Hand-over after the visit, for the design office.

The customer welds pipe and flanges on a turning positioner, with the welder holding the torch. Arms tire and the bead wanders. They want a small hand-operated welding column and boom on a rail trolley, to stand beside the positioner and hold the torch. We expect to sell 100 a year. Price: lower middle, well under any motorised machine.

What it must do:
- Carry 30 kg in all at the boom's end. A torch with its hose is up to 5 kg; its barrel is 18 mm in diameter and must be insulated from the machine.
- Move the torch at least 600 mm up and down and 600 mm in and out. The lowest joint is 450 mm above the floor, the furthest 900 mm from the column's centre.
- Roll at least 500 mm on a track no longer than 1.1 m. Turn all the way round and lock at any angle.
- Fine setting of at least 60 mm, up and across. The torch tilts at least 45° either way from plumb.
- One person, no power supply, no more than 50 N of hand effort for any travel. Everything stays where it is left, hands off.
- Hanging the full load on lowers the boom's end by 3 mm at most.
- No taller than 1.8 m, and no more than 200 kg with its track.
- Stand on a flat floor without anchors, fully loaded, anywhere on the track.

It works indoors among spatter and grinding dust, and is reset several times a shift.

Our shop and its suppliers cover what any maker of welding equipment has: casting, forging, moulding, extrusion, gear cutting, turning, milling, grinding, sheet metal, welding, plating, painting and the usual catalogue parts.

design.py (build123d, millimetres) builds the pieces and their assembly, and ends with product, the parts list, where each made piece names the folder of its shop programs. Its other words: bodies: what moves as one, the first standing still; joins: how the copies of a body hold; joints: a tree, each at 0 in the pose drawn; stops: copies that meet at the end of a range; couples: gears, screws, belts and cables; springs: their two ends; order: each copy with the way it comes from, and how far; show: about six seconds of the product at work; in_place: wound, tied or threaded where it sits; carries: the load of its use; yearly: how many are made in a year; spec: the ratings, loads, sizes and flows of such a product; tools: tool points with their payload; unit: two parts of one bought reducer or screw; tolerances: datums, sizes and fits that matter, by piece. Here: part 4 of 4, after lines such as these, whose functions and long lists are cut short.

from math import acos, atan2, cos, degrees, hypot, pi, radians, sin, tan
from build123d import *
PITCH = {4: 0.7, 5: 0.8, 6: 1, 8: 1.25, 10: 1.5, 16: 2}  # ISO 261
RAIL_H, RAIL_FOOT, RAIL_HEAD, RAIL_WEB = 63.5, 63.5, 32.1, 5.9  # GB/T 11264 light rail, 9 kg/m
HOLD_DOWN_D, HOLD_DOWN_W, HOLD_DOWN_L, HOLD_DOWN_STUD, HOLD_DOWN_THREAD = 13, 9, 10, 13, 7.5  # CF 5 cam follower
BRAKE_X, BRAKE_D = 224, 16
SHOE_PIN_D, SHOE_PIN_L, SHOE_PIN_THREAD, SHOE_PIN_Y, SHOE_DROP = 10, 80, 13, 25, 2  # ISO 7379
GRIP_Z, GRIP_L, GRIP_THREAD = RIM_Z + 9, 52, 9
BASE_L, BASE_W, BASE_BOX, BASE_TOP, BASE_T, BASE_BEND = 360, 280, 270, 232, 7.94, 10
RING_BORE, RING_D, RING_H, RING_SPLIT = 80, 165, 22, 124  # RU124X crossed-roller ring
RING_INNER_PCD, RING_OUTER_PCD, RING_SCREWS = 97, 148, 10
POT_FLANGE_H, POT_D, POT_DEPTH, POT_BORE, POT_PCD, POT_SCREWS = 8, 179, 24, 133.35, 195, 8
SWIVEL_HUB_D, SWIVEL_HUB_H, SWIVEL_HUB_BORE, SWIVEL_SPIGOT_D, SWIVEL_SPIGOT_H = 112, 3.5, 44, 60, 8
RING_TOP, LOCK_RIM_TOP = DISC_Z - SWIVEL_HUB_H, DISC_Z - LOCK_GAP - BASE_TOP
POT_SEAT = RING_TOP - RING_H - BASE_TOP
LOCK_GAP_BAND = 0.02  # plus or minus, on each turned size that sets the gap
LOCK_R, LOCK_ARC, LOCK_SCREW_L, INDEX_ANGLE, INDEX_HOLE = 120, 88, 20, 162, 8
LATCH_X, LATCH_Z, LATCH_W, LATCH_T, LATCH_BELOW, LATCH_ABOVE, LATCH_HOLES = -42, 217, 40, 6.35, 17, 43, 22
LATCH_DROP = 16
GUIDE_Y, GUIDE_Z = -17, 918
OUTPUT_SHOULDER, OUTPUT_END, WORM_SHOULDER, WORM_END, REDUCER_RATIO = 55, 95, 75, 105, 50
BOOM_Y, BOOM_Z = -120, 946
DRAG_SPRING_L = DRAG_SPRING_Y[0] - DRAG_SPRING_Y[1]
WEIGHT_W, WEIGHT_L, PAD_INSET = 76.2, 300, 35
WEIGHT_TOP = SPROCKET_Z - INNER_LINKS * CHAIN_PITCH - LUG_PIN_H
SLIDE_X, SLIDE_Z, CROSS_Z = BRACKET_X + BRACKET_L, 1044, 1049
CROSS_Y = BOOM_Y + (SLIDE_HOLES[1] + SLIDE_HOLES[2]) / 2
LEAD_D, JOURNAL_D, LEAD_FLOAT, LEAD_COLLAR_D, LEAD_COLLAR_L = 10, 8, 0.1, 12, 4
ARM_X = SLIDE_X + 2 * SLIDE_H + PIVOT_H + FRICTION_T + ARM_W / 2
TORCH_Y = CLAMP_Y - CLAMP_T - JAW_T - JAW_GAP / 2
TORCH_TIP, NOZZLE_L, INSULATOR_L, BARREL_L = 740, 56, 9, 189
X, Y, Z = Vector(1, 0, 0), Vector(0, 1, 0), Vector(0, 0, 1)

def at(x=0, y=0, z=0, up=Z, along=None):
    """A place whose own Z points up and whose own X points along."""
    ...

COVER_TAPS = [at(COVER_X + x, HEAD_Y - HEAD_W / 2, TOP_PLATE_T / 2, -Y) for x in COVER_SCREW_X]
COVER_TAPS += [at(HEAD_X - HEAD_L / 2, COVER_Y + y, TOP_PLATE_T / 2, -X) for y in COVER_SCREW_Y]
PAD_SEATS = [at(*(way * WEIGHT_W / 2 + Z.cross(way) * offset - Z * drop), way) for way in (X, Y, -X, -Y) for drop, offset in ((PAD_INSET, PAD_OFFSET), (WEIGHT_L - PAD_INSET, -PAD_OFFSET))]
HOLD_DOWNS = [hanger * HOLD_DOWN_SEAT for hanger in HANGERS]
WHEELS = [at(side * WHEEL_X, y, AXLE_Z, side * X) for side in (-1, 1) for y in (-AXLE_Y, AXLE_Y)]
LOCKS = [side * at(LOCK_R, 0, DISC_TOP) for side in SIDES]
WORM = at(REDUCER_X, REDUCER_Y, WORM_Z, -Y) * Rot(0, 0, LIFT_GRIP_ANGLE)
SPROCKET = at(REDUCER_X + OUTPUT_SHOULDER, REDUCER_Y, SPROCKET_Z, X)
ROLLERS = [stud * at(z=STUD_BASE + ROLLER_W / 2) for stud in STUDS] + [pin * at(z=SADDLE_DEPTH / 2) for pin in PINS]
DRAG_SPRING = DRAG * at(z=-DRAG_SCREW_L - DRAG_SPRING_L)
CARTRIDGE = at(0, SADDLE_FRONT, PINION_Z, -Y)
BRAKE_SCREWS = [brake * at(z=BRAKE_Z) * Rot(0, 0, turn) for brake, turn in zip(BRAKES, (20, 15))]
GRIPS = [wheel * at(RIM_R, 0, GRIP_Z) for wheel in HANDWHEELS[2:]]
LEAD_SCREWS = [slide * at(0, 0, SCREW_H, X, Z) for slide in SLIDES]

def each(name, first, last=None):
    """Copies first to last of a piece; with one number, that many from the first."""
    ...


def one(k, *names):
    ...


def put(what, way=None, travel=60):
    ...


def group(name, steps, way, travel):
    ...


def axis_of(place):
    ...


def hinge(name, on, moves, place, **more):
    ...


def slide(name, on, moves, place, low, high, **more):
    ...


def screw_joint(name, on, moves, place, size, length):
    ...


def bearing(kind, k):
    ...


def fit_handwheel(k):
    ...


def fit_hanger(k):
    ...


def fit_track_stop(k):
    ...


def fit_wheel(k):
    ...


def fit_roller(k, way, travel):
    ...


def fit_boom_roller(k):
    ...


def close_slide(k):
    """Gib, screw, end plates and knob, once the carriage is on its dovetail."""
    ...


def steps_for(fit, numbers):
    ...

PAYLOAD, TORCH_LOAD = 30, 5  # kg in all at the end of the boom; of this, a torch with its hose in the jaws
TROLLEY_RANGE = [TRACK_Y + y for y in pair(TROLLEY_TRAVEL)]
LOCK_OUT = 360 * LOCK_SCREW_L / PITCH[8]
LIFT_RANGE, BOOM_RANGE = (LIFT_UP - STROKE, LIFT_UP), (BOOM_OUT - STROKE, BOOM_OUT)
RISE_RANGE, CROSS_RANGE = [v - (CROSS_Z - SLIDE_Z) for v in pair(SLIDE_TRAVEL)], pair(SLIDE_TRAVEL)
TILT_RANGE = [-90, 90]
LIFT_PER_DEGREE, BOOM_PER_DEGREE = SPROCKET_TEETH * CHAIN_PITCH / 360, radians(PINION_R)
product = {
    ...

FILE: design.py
    "joins": [
        # MIG welds, but for the cover's corners, which are TIG welded and dressed; the beads are left undrawn
        *[[bar, other, "weld"] for bar in each("Deck cross bar", 2) for other in [*each("Deck side bar", 2), "Deck plate-1"]],
        *[[f"Deck side bar-{k}", other, "weld"] for k in (1, 2) for other in (f"Brake block-{k}", "Deck plate-1")],
        *[[apron, "Base-1", "weld"] for apron in one(1, "Front apron", "Rear apron")],
        ["Top plate-1", "Column-1", "weld"],
        *[[cap, "Boom tube-1", "weld"] for cap in each("Boom cap", 2)],
        ["Bracket foot-1", "Bracket upright-1", "weld"],
        *[[cheek, other, "weld"] for cheek in each("Bracket cheek", 2) for other in one(1, "Bracket foot", "Bracket upright")],
        ["Boom nut plate-1", "Boom tube-1", "weld"],
        ["Weight lug-1", "Counterweight-1", "weld"],
        ["Cover side-1", "Cover hood-1", "weld"],
        *[[panel, other, "weld"] for panel in one(1, "Cover front", "Cover back") for other in one(1, "Cover hood", "Cover side")],
        ["Rating plate-1", "Cover hood-1", "glue"],
        ["Warning plate-1", "Cover front-1", "glue"],
        ["Name plate-1", "Saddle housing-1", "glue"],
        *[[f"Wheel bearing outer ring-{k}", f"Wheel-{(k + 1) // 2}", "press"] for k in range(1, 9)],
        *[[f"Roller bearing outer ring-{k}", f"V roller-{(k + 1) // 2}", "press"] for k in range(1, 17)],
        *[[ring, "Pinion housing-1", "press"] for ring in each("Pinion bearing outer ring", 2)],
        *[[*one(k, "Hanger dowel", "Hanger"), "press"] for k in range(1, 5)],
        *[[*one(k, "Axle circlip", "Axle"), "snap"] for k in range(1, 5)],
        *[[pad, "Counterweight-1", "press"] for pad in each("Weight pad", 8)],  # the column's walls also shut them in
        *[[*one(k, "Brake circlip", "Brake screw"), "snap"] for k in (1, 2)],
        *[[*one(k, "Clevis clip", "Clevis pin"), "snap"] for k in (1, 2)],
        # Retaining compound; a slide's nut cures with its screw in place.
        *[[*one(k, "Slide nut", "Slide carriage"), "glue"] for k in (1, 2)],
        ["Tilt stop pin-1", "Drop arm-1", "glue"],
        # Clamp studs, crank grips, shoe guide pins, cam followers, the drag screw and the screws of handwheels, knobs, sprocket and anchor have thread locker; only their threads are listed
    ],
    "joints": [
        slide("travel", "track", "trolley", at(0, 0, RAIL_H, Y), *TROLLEY_RANGE, holds_by=["Brake shoe-1", "Track rail-1"], after={"brake 1": 180, "brake 2": 180}),
        # With its lock screws slackened the column swings the length of the disc's slots; to go all round, they are moved on to the next holes
        hinge("swivel", "trolley", "column", at(z=RING_TOP - RING_H / 2), holds_by=["Lock washer-1", "Swivel disc-1"],
              after={"swivel stop": -LATCH_DROP, "lock 1": LOCK_OUT, "lock 2": LOCK_OUT}),
        *[screw_joint(f"lock {k}", "trolley", f"lock {k}", lock, 8, LOCK_SCREW_L) for k, lock in enumerate(LOCKS, 1)],
        slide("lift", "column", "saddle", at(0, GUIDE_Y, BOOM_Z), *LIFT_RANGE, holds_by=["Reducer wheel-1", "Reducer worm-1"]),
        slide("reach", "saddle", "boom", at(0, BOOM_Y, BOOM_Z, X), *BOOM_RANGE, holds_by=["Drag shoe-1", "Guide rail-4"]),
        slide("torch rise", "boom", "upright slide", LEAD_SCREWS[0], *RISE_RANGE),
        slide("torch cross", "upright slide", "cross slide", LEAD_SCREWS[1], *CROSS_RANGE),
        hinge("torch tilt", "cross slide", "torch holder", at(ARM_X, CROSS_Y, CROSS_Z, X), range=TILT_RANGE, holds_by=["Friction washer-1", "Tilt pivot-1"]),
        slide("counterweight", "column", "counterweight", at(z=WEIGHT_TOP - WEIGHT_L / 2), -LIFT_RANGE[1], -LIFT_RANGE[0]),
        hinge("sprocket", "column", "sprocket", SPROCKET),
        hinge("lift handwheel", "column", "lift handwheel", WORM),
        hinge("boom handwheel", "saddle", "boom handwheel", CARTRIDGE),
        slide("swivel stop", "trolley", "swivel stop", at(LATCH_X, -BASE_W / 2, LATCH_Z), -LATCH_DROP, 0, holds_by=["Swivel stop-1", "Front apron-1"]),
        *[hinge(f"knob {k}", on, f"knob {k}", LEAD_SCREWS[k - 1]) for k, on in ((1, "boom"), (2, "upright slide"))],
        *[hinge(f"brake {k}", "trolley", f"brake {k}", BRAKE_SCREWS[k - 1], range=[0, 360 * SHOE_DROP / PITCH[BRAKE_D]]) for k in (1, 2)],
        *[slide(f"shoe {k}", "trolley", f"shoe {k}", BRAKE_SCREWS[k - 1], -SHOE_DROP, 0) for k in (1, 2)],
        *[hinge(f"wheel {k}", "trolley", f"wheel {k}", place) for k, place in enumerate(WHEELS, 1)],
        *[hinge(f"hold-down {k}", "trolley", f"hold-down {k}", place * at(z=HOLD_DOWN_L / 2)) for k, place in enumerate(HOLD_DOWNS, 1)],
        *[hinge(f"grip {k}", on, f"grip {k}", GRIPS[k - 1] * at(z=GRIP_L / 2)) for k, on in ((1, "lift handwheel"), (2, "boom handwheel"))],
        *[hinge(f"roller {k}", "saddle", f"roller {k}", place) for k, place in enumerate(ROLLERS, 1)],
    ],
    "stops": [{"joint": joint, "at": value, "between": between} for joint, values, *pairs in (
        ("travel", TROLLEY_RANGE, one(1, "Hanger", "Buffer"), one(2, "Hanger", "Buffer")),
        ("lift", LIFT_RANGE, ["Carriage plate-1", "Lift stop-1"], ["Jack bar-1", "Top plate-1"]),
        ("reach", BOOM_RANGE, ["Boom stop-1", "Front stop bolt-1"], ["Boom stop-2", "Rear stop bolt-1"]),
        ("torch rise", RISE_RANGE, ["Slide carriage-1", "Slide end plate-1"], ["Slide carriage-1", "Slide end plate-2"]),
        ("torch cross", CROSS_RANGE, ["Slide carriage-2", "Slide end plate-3"], ["Slide carriage-2", "Slide end plate-4"]),
        ("swivel stop", (-LATCH_DROP, 0), ["Swivel stop screw-1", "Front apron-1"], ["Nut strip-1", "Base-1"]),
        ("torch tilt", TILT_RANGE, *[["Tilt stop pin-1", "Tilt pivot-1"]] * 2),
        *[(f"shoe {k}", (-SHOE_DROP, 0), one(k, "Shoe guide pin", "Brake block"), one(k, "Brake shoe", "Track rail")) for k in (1, 2)],
    ) for value, between in zip(values, pairs)],
    # A turn of its handwheel lifts the saddle 4.4 mm, with about 20 N on the grip under full load, or feeds the boom 126 mm.
    "couples": [
        {"follows": "sprocket", "drive": "lift", "ratio": -1 / LIFT_PER_DEGREE, "between": ["Sprocket-1", "Chain anchor-1"], "belt": "Lift chain-1"},
        {"follows": "counterweight", "drive": "sprocket", "ratio": LIFT_PER_DEGREE, "between": ["Weight lug-1", "Sprocket-1"], "belt": "Lift chain-1"},
        {"follows": "lift handwheel", "drive": "sprocket", "ratio": REDUCER_RATIO, "between": ["Reducer worm-1", "Reducer wheel-1"], "unit": True},
        {"follows": "boom handwheel", "drive": "reach", "ratio": -1 / BOOM_PER_DEGREE, "between": ["Pinion shaft-1", "Rack-1"]},
        *[{"follows": f"knob {k}", "drive": joint, "ratio": -360 / PITCH[LEAD_D], "between": one(k, "Slide screw", "Slide nut")} for k, joint in ((1, "torch rise"), (2, "torch cross"))],
        *[{"follows": f"shoe {k}", "drive": f"brake {k}", "ratio": -PITCH[BRAKE_D] / 360, "between": one(k, "Brake shoe", "Brake screw")} for k in (1, 2)],
        *[{"follows": f"wheel {k}", "drive": "travel", "between": [f"Wheel-{k}", f"Track rail-{(k + 1) // 2}"], "friction": True} for k in range(1, 5)],
        *[{"follows": f"roller {k}", "drive": "lift" if k < 5 else "reach", "between": [f"V roller-{k}", f"Guide rail-{(k + 1) // 2}"], "friction": True} for k in range(1, 9)],
    ],
    "springs": [{"copy": "Drag spring-1", "from": ["saddle", DRAG_SPRING.position], "to": ["saddle", (DRAG_SPRING * at(z=DRAG_SPRING_L)).position]}],
    # Every axis is worked by hand: the stand has no motor, board, sensor, supply or cable.
    # A head heavier than a torch takes the slides' place on the tip bracket.
    "tools": [{"on": "Torch nozzle-1", "at": [ARM_X, TORCH_Y, TORCH_TIP], "payload_kg": TORCH_LOAD},
              {"on": "Bracket upright-1", "at": [SLIDE_X, BOOM_Y, SLIDE_Z], "payload_kg": PAYLOAD}],
    # The hold-down rollers make the track its foot, so it stands free with the rated load in every pose. Before the trolley is rolled,
    # the boom is cranked in, as the warning plate says
    "carries": [{"on": ["Bracket upright-1"], "newtons": round(9.81 * PAYLOAD)}, {"on": each("Torch jaw", 2), "newtons": round(9.81 * TORCH_LOAD)}],
    # Each weldment is welded and coated before anything is screwed to it; its pieces are listed where it is first needed
    "order": [
        put("Track rail-1"), put(each("Track tie", 3), X), put(each("Tie washer", 3), -X), put(each("Tie bolt", 3), -X),
        put("Track rail-2", X), put(each("Tie washer", 4, 6), X), put(each("Tie bolt", 4, 6), X),
        *group("trolley", [
            put("Deck cross bar-1"), put(each("Deck side bar", 2), Y), put("Deck cross bar-2", Y), put("Deck plate-1", Z), put(each("Brake block", 2), Z),
            put(each("Axle", 2), -Z), put(each("Axle", 3, 4), -Z), put(each("Axle screw", 4), Z),
            *steps_for(fit_hanger, range(1, 5)), *steps_for(fit_wheel, range(1, 5)),
            put(each("Thrust washer", 2), Z), put(each("Brake screw", 2), Z, 130), put(each("Brake circlip", 2), -Z, 90),
            put(each("Brake shoe", 2), -Z, 30), put(each("Shoe guide pin", 2), Z, 150),
        ], -Y, 765),
        *steps_for(fit_track_stop, range(1, 5)),
        *group("base", [
            put("Base-1"), put("Front apron-1", -Y), put("Rear apron-1", Y),
            put("Nut strip-1", -Z, 100), put("Swivel stop-1", -Y), put(each("Swivel stop screw", 2), -Y),
        ], Z, 100),
        put(each("Base washer", 4), Z), put(each("Base screw", 4), Z),
        put("Bearing pot-1", Z), put(each("Pot screw", POT_SCREWS), Z), put(bearing("Swivel", 1), Z), put(each("Swivel bearing screw", RING_SCREWS), Z),
        put("Swivel hub-1", Z), put("Swivel disc-1", Z), put(each("Disc screw", RING_SCREWS), Z),
        put(each("Lock washer", 2), Z), put(each("Lock screw", 2), Z), *steps_for(fit_handwheel, (1, 2)),
        *group("column", [
            put("Column-1"), put("Top plate-1", Z),
            put("Guide rail-1", -X), put(each("Guide rail screw", 6), -X), put("Guide rail-2", X), put(each("Guide rail screw", 7, 12), X),
            *group("saddle", [
                put("Saddle housing-1"), put("Front stop bolt-1", -Y), put("Stop nut-1", Y, 120), *steps_for(fit_boom_roller, range(1, 5)),
                put(each("Jack bar", 2), Z), put(each("Jack bar screw", 4), Z), put(each("Jack nut", 4), Z), put(each("Jack screw", 4), Z, 80),
                *group("carriage plate", [put("Carriage plate-1"), put("Rear stop bolt-1", Y), put("Stop nut-2", -Y)], Y, 60),
                put(each("Carriage screw", 8), Y), put(each("Eccentric stud", 4), Y),
                *steps_for(lambda k: fit_roller(k, Y, 60), range(1, 5)), put(each("Stud washer", 4), Y), put(each("Stud screw", 4), Y, 90),
                put("Chain anchor-1", Z), put(each("Anchor screw", 2), Z), put("Name plate-1", -Y),
            ], -Z, 880),
            *group("counterweight", [
                put("Counterweight-1"), put("Weight lug-1", Z), *[put(f"Weight pad-{k}", axis_of(seat), 20) for k, seat in enumerate(PAD_SEATS, 1)],
                put("Clevis pin-2", X, 40), put("Clevis clip-2", -Y, 20),
            ], -Z, 800),
            put("Lift stop-1", -Y), put(each("Lift stop screw", 2), -Y),
            put(each("Foot nut plate", 2), -Z), put("Foot angle-1", -X), put(each("Column screw", 3), -X), put("Foot angle-2", X), put(each("Column screw", 4, 6), X),
        ], Z, 60),
        put(each("Foot washer", 6), Z), put(each("Foot screw", 6), Z),
        *group("reducer", [
            put(one(1, "Reducer case", "Reducer worm", "Reducer wheel")), put("Sprocket key-1", Y, 15), put("Sprocket-1", X), put("Sprocket set screw-1", Z, 40),
            put("Worm spacer-1", -Y),
        ], Z, 60),
        put(each("Reducer washer", 4), Z, 20), put(each("Reducer screw", 4), Z, 40),
        {"put": ["Lift chain-1"], "in_place": "threaded"}, put("Clevis pin-1", X, 40), put("Clevis clip-1", -Y, 20),
        put("Chain keeper-1", X), put(each("Keeper screw", 2), Z, 30),
        *group("cover", [put("Cover hood-1"), put("Cover side-1", X), put("Cover front-1", -Y), put("Cover back-1", Y), put("Rating plate-1", -X), put("Warning plate-1", -Y)], Z, 210),
        *[put(f"Cover screw-{k}", axis_of(tap), 20) for k, tap in enumerate(COVER_TAPS, 1)], *fit_handwheel(3),
        *group("boom", [
            put("Boom tube-1"), put("Boom nut plate-1", X), put("Boom cap-1", -X), put("Boom cap-2", X),
            put("Guide rail-3", -Z), put(each("Guide rail screw", 13, 18), -Z), put("Guide rail-4", Z), put(each("Guide rail screw", 19, 24), Z),
            put("Rack-1", -Y), put(each("Rack screw", 6), -Y), put("Boom stop-1", -Y), put(each("Boom stop screw", 2), -Y),
        ], X, 560),
        put("Boom stop-2", Y), put(each("Boom stop screw", 3, 4), Y),
        *group("drag shoe", [put("Drag shoe-1"), put("Drag spring-1", -Y, 20)], -X, 50), put("Drag screw-1", -Y),
        *group("pinion", [
            put("Pinion housing-1"), put(bearing("Pinion", 1), Y, 20), put(bearing("Pinion", 2), -Y, 20), put("Pinion shaft-1", Y, 90),
        ], -Y, 60),
        put(each("Pinion housing screw", 3), -Y), put("Pinion shim-1", -Y, 40), *fit_handwheel(4),
        *group("tip bracket", [put("Bracket foot-1"), put("Bracket upright-1", X), put("Bracket cheek-1", -Y), put("Bracket cheek-2", Y)], Z, 60),
        put(each("Bracket screw", 2), Z, 110), put("Slide base-1", X), put(each("Slide fixing screw", 3), -X, 40),
        *group("cross slide", [
            put("Slide base-2"), put("Slide carriage-1", -X), put(each("Slide fixing screw", 4, 5), -X), put("Slide nut-1", -X),
            *group("pivot carriage", [put("Slide carriage-2"), put("Tilt pivot-1", X), put(each("Slide fixing screw", 6, 7), -X), put("Slide nut-2", -X)], -Y, 110),
            *close_slide(2),
        ], Z, 110),
        *close_slide(1),
        put("Friction washer-1", X), *group("drop arm", [put("Drop arm-1"), put("Tilt stop pin-1", -X, 20)], X, 60),
        put("Lever washer-1", X), put("Clamp lever-1", X), put("Clamp plate-1", -Y), put(each("Clamp plate screw", 2), -Y),
        put(each("Clamp stud", 2), -Y), put("Torch jaw-1", -Y, 80), put(one(1, "Torch barrel", "Torch insulator", "Torch nozzle"), -Y, 80), put("Torch jaw-2", -Y),
        put(each("Clamp washer", 2), -Y), put(each("Wing nut", 2), -Y),
    ],
    "show": [
        {"move": {"brake 1": 180, "brake 2": 180, "lock 1": 180, "lock 2": 180}, "seconds": 0.4},
        {"move": {"lift": 240, "reach": -400, "swivel": -50}, "seconds": 1.3},
        {"move": {"travel": -235, "swivel": 0}, "seconds": 1.4},
        {"move": {"brake 1": 0, "brake 2": 0, "lock 1": 0, "lock 2": 0, "lift": 0, "torch tilt": 30}, "seconds": 1.2},
        {"move": {"torch rise": -30, "torch cross": 30}, "seconds": 0.7},
        {"move": {"reach": 200}, "seconds": 2, "steady": True},
    ],
    # The pot's depth from rim to seat and the hub's thickness set the gap under the swivel disc.
    "tolerances": {
        "Bearing pot": {"datums": [[0, RING_OUTER_PCD / 2, POT_SEAT], [RING_D / 2, 0, POT_SEAT / 2]], "features": [{"at": [0, LOCK_R, LOCK_RIM_TOP], "place": LOCK_GAP_BAND}]},
        "Swivel hub": {"datums": [[0, RING_INNER_PCD / 2, 0], [RING_BORE / 2, 0, -SWIVEL_SPIGOT_H / 2]], "features": [{"at": [0, RING_INNER_PCD / 2, SWIVEL_HUB_H], "place": LOCK_GAP_BAND}]},
    },
    "spec": {"grams": 148000},
}
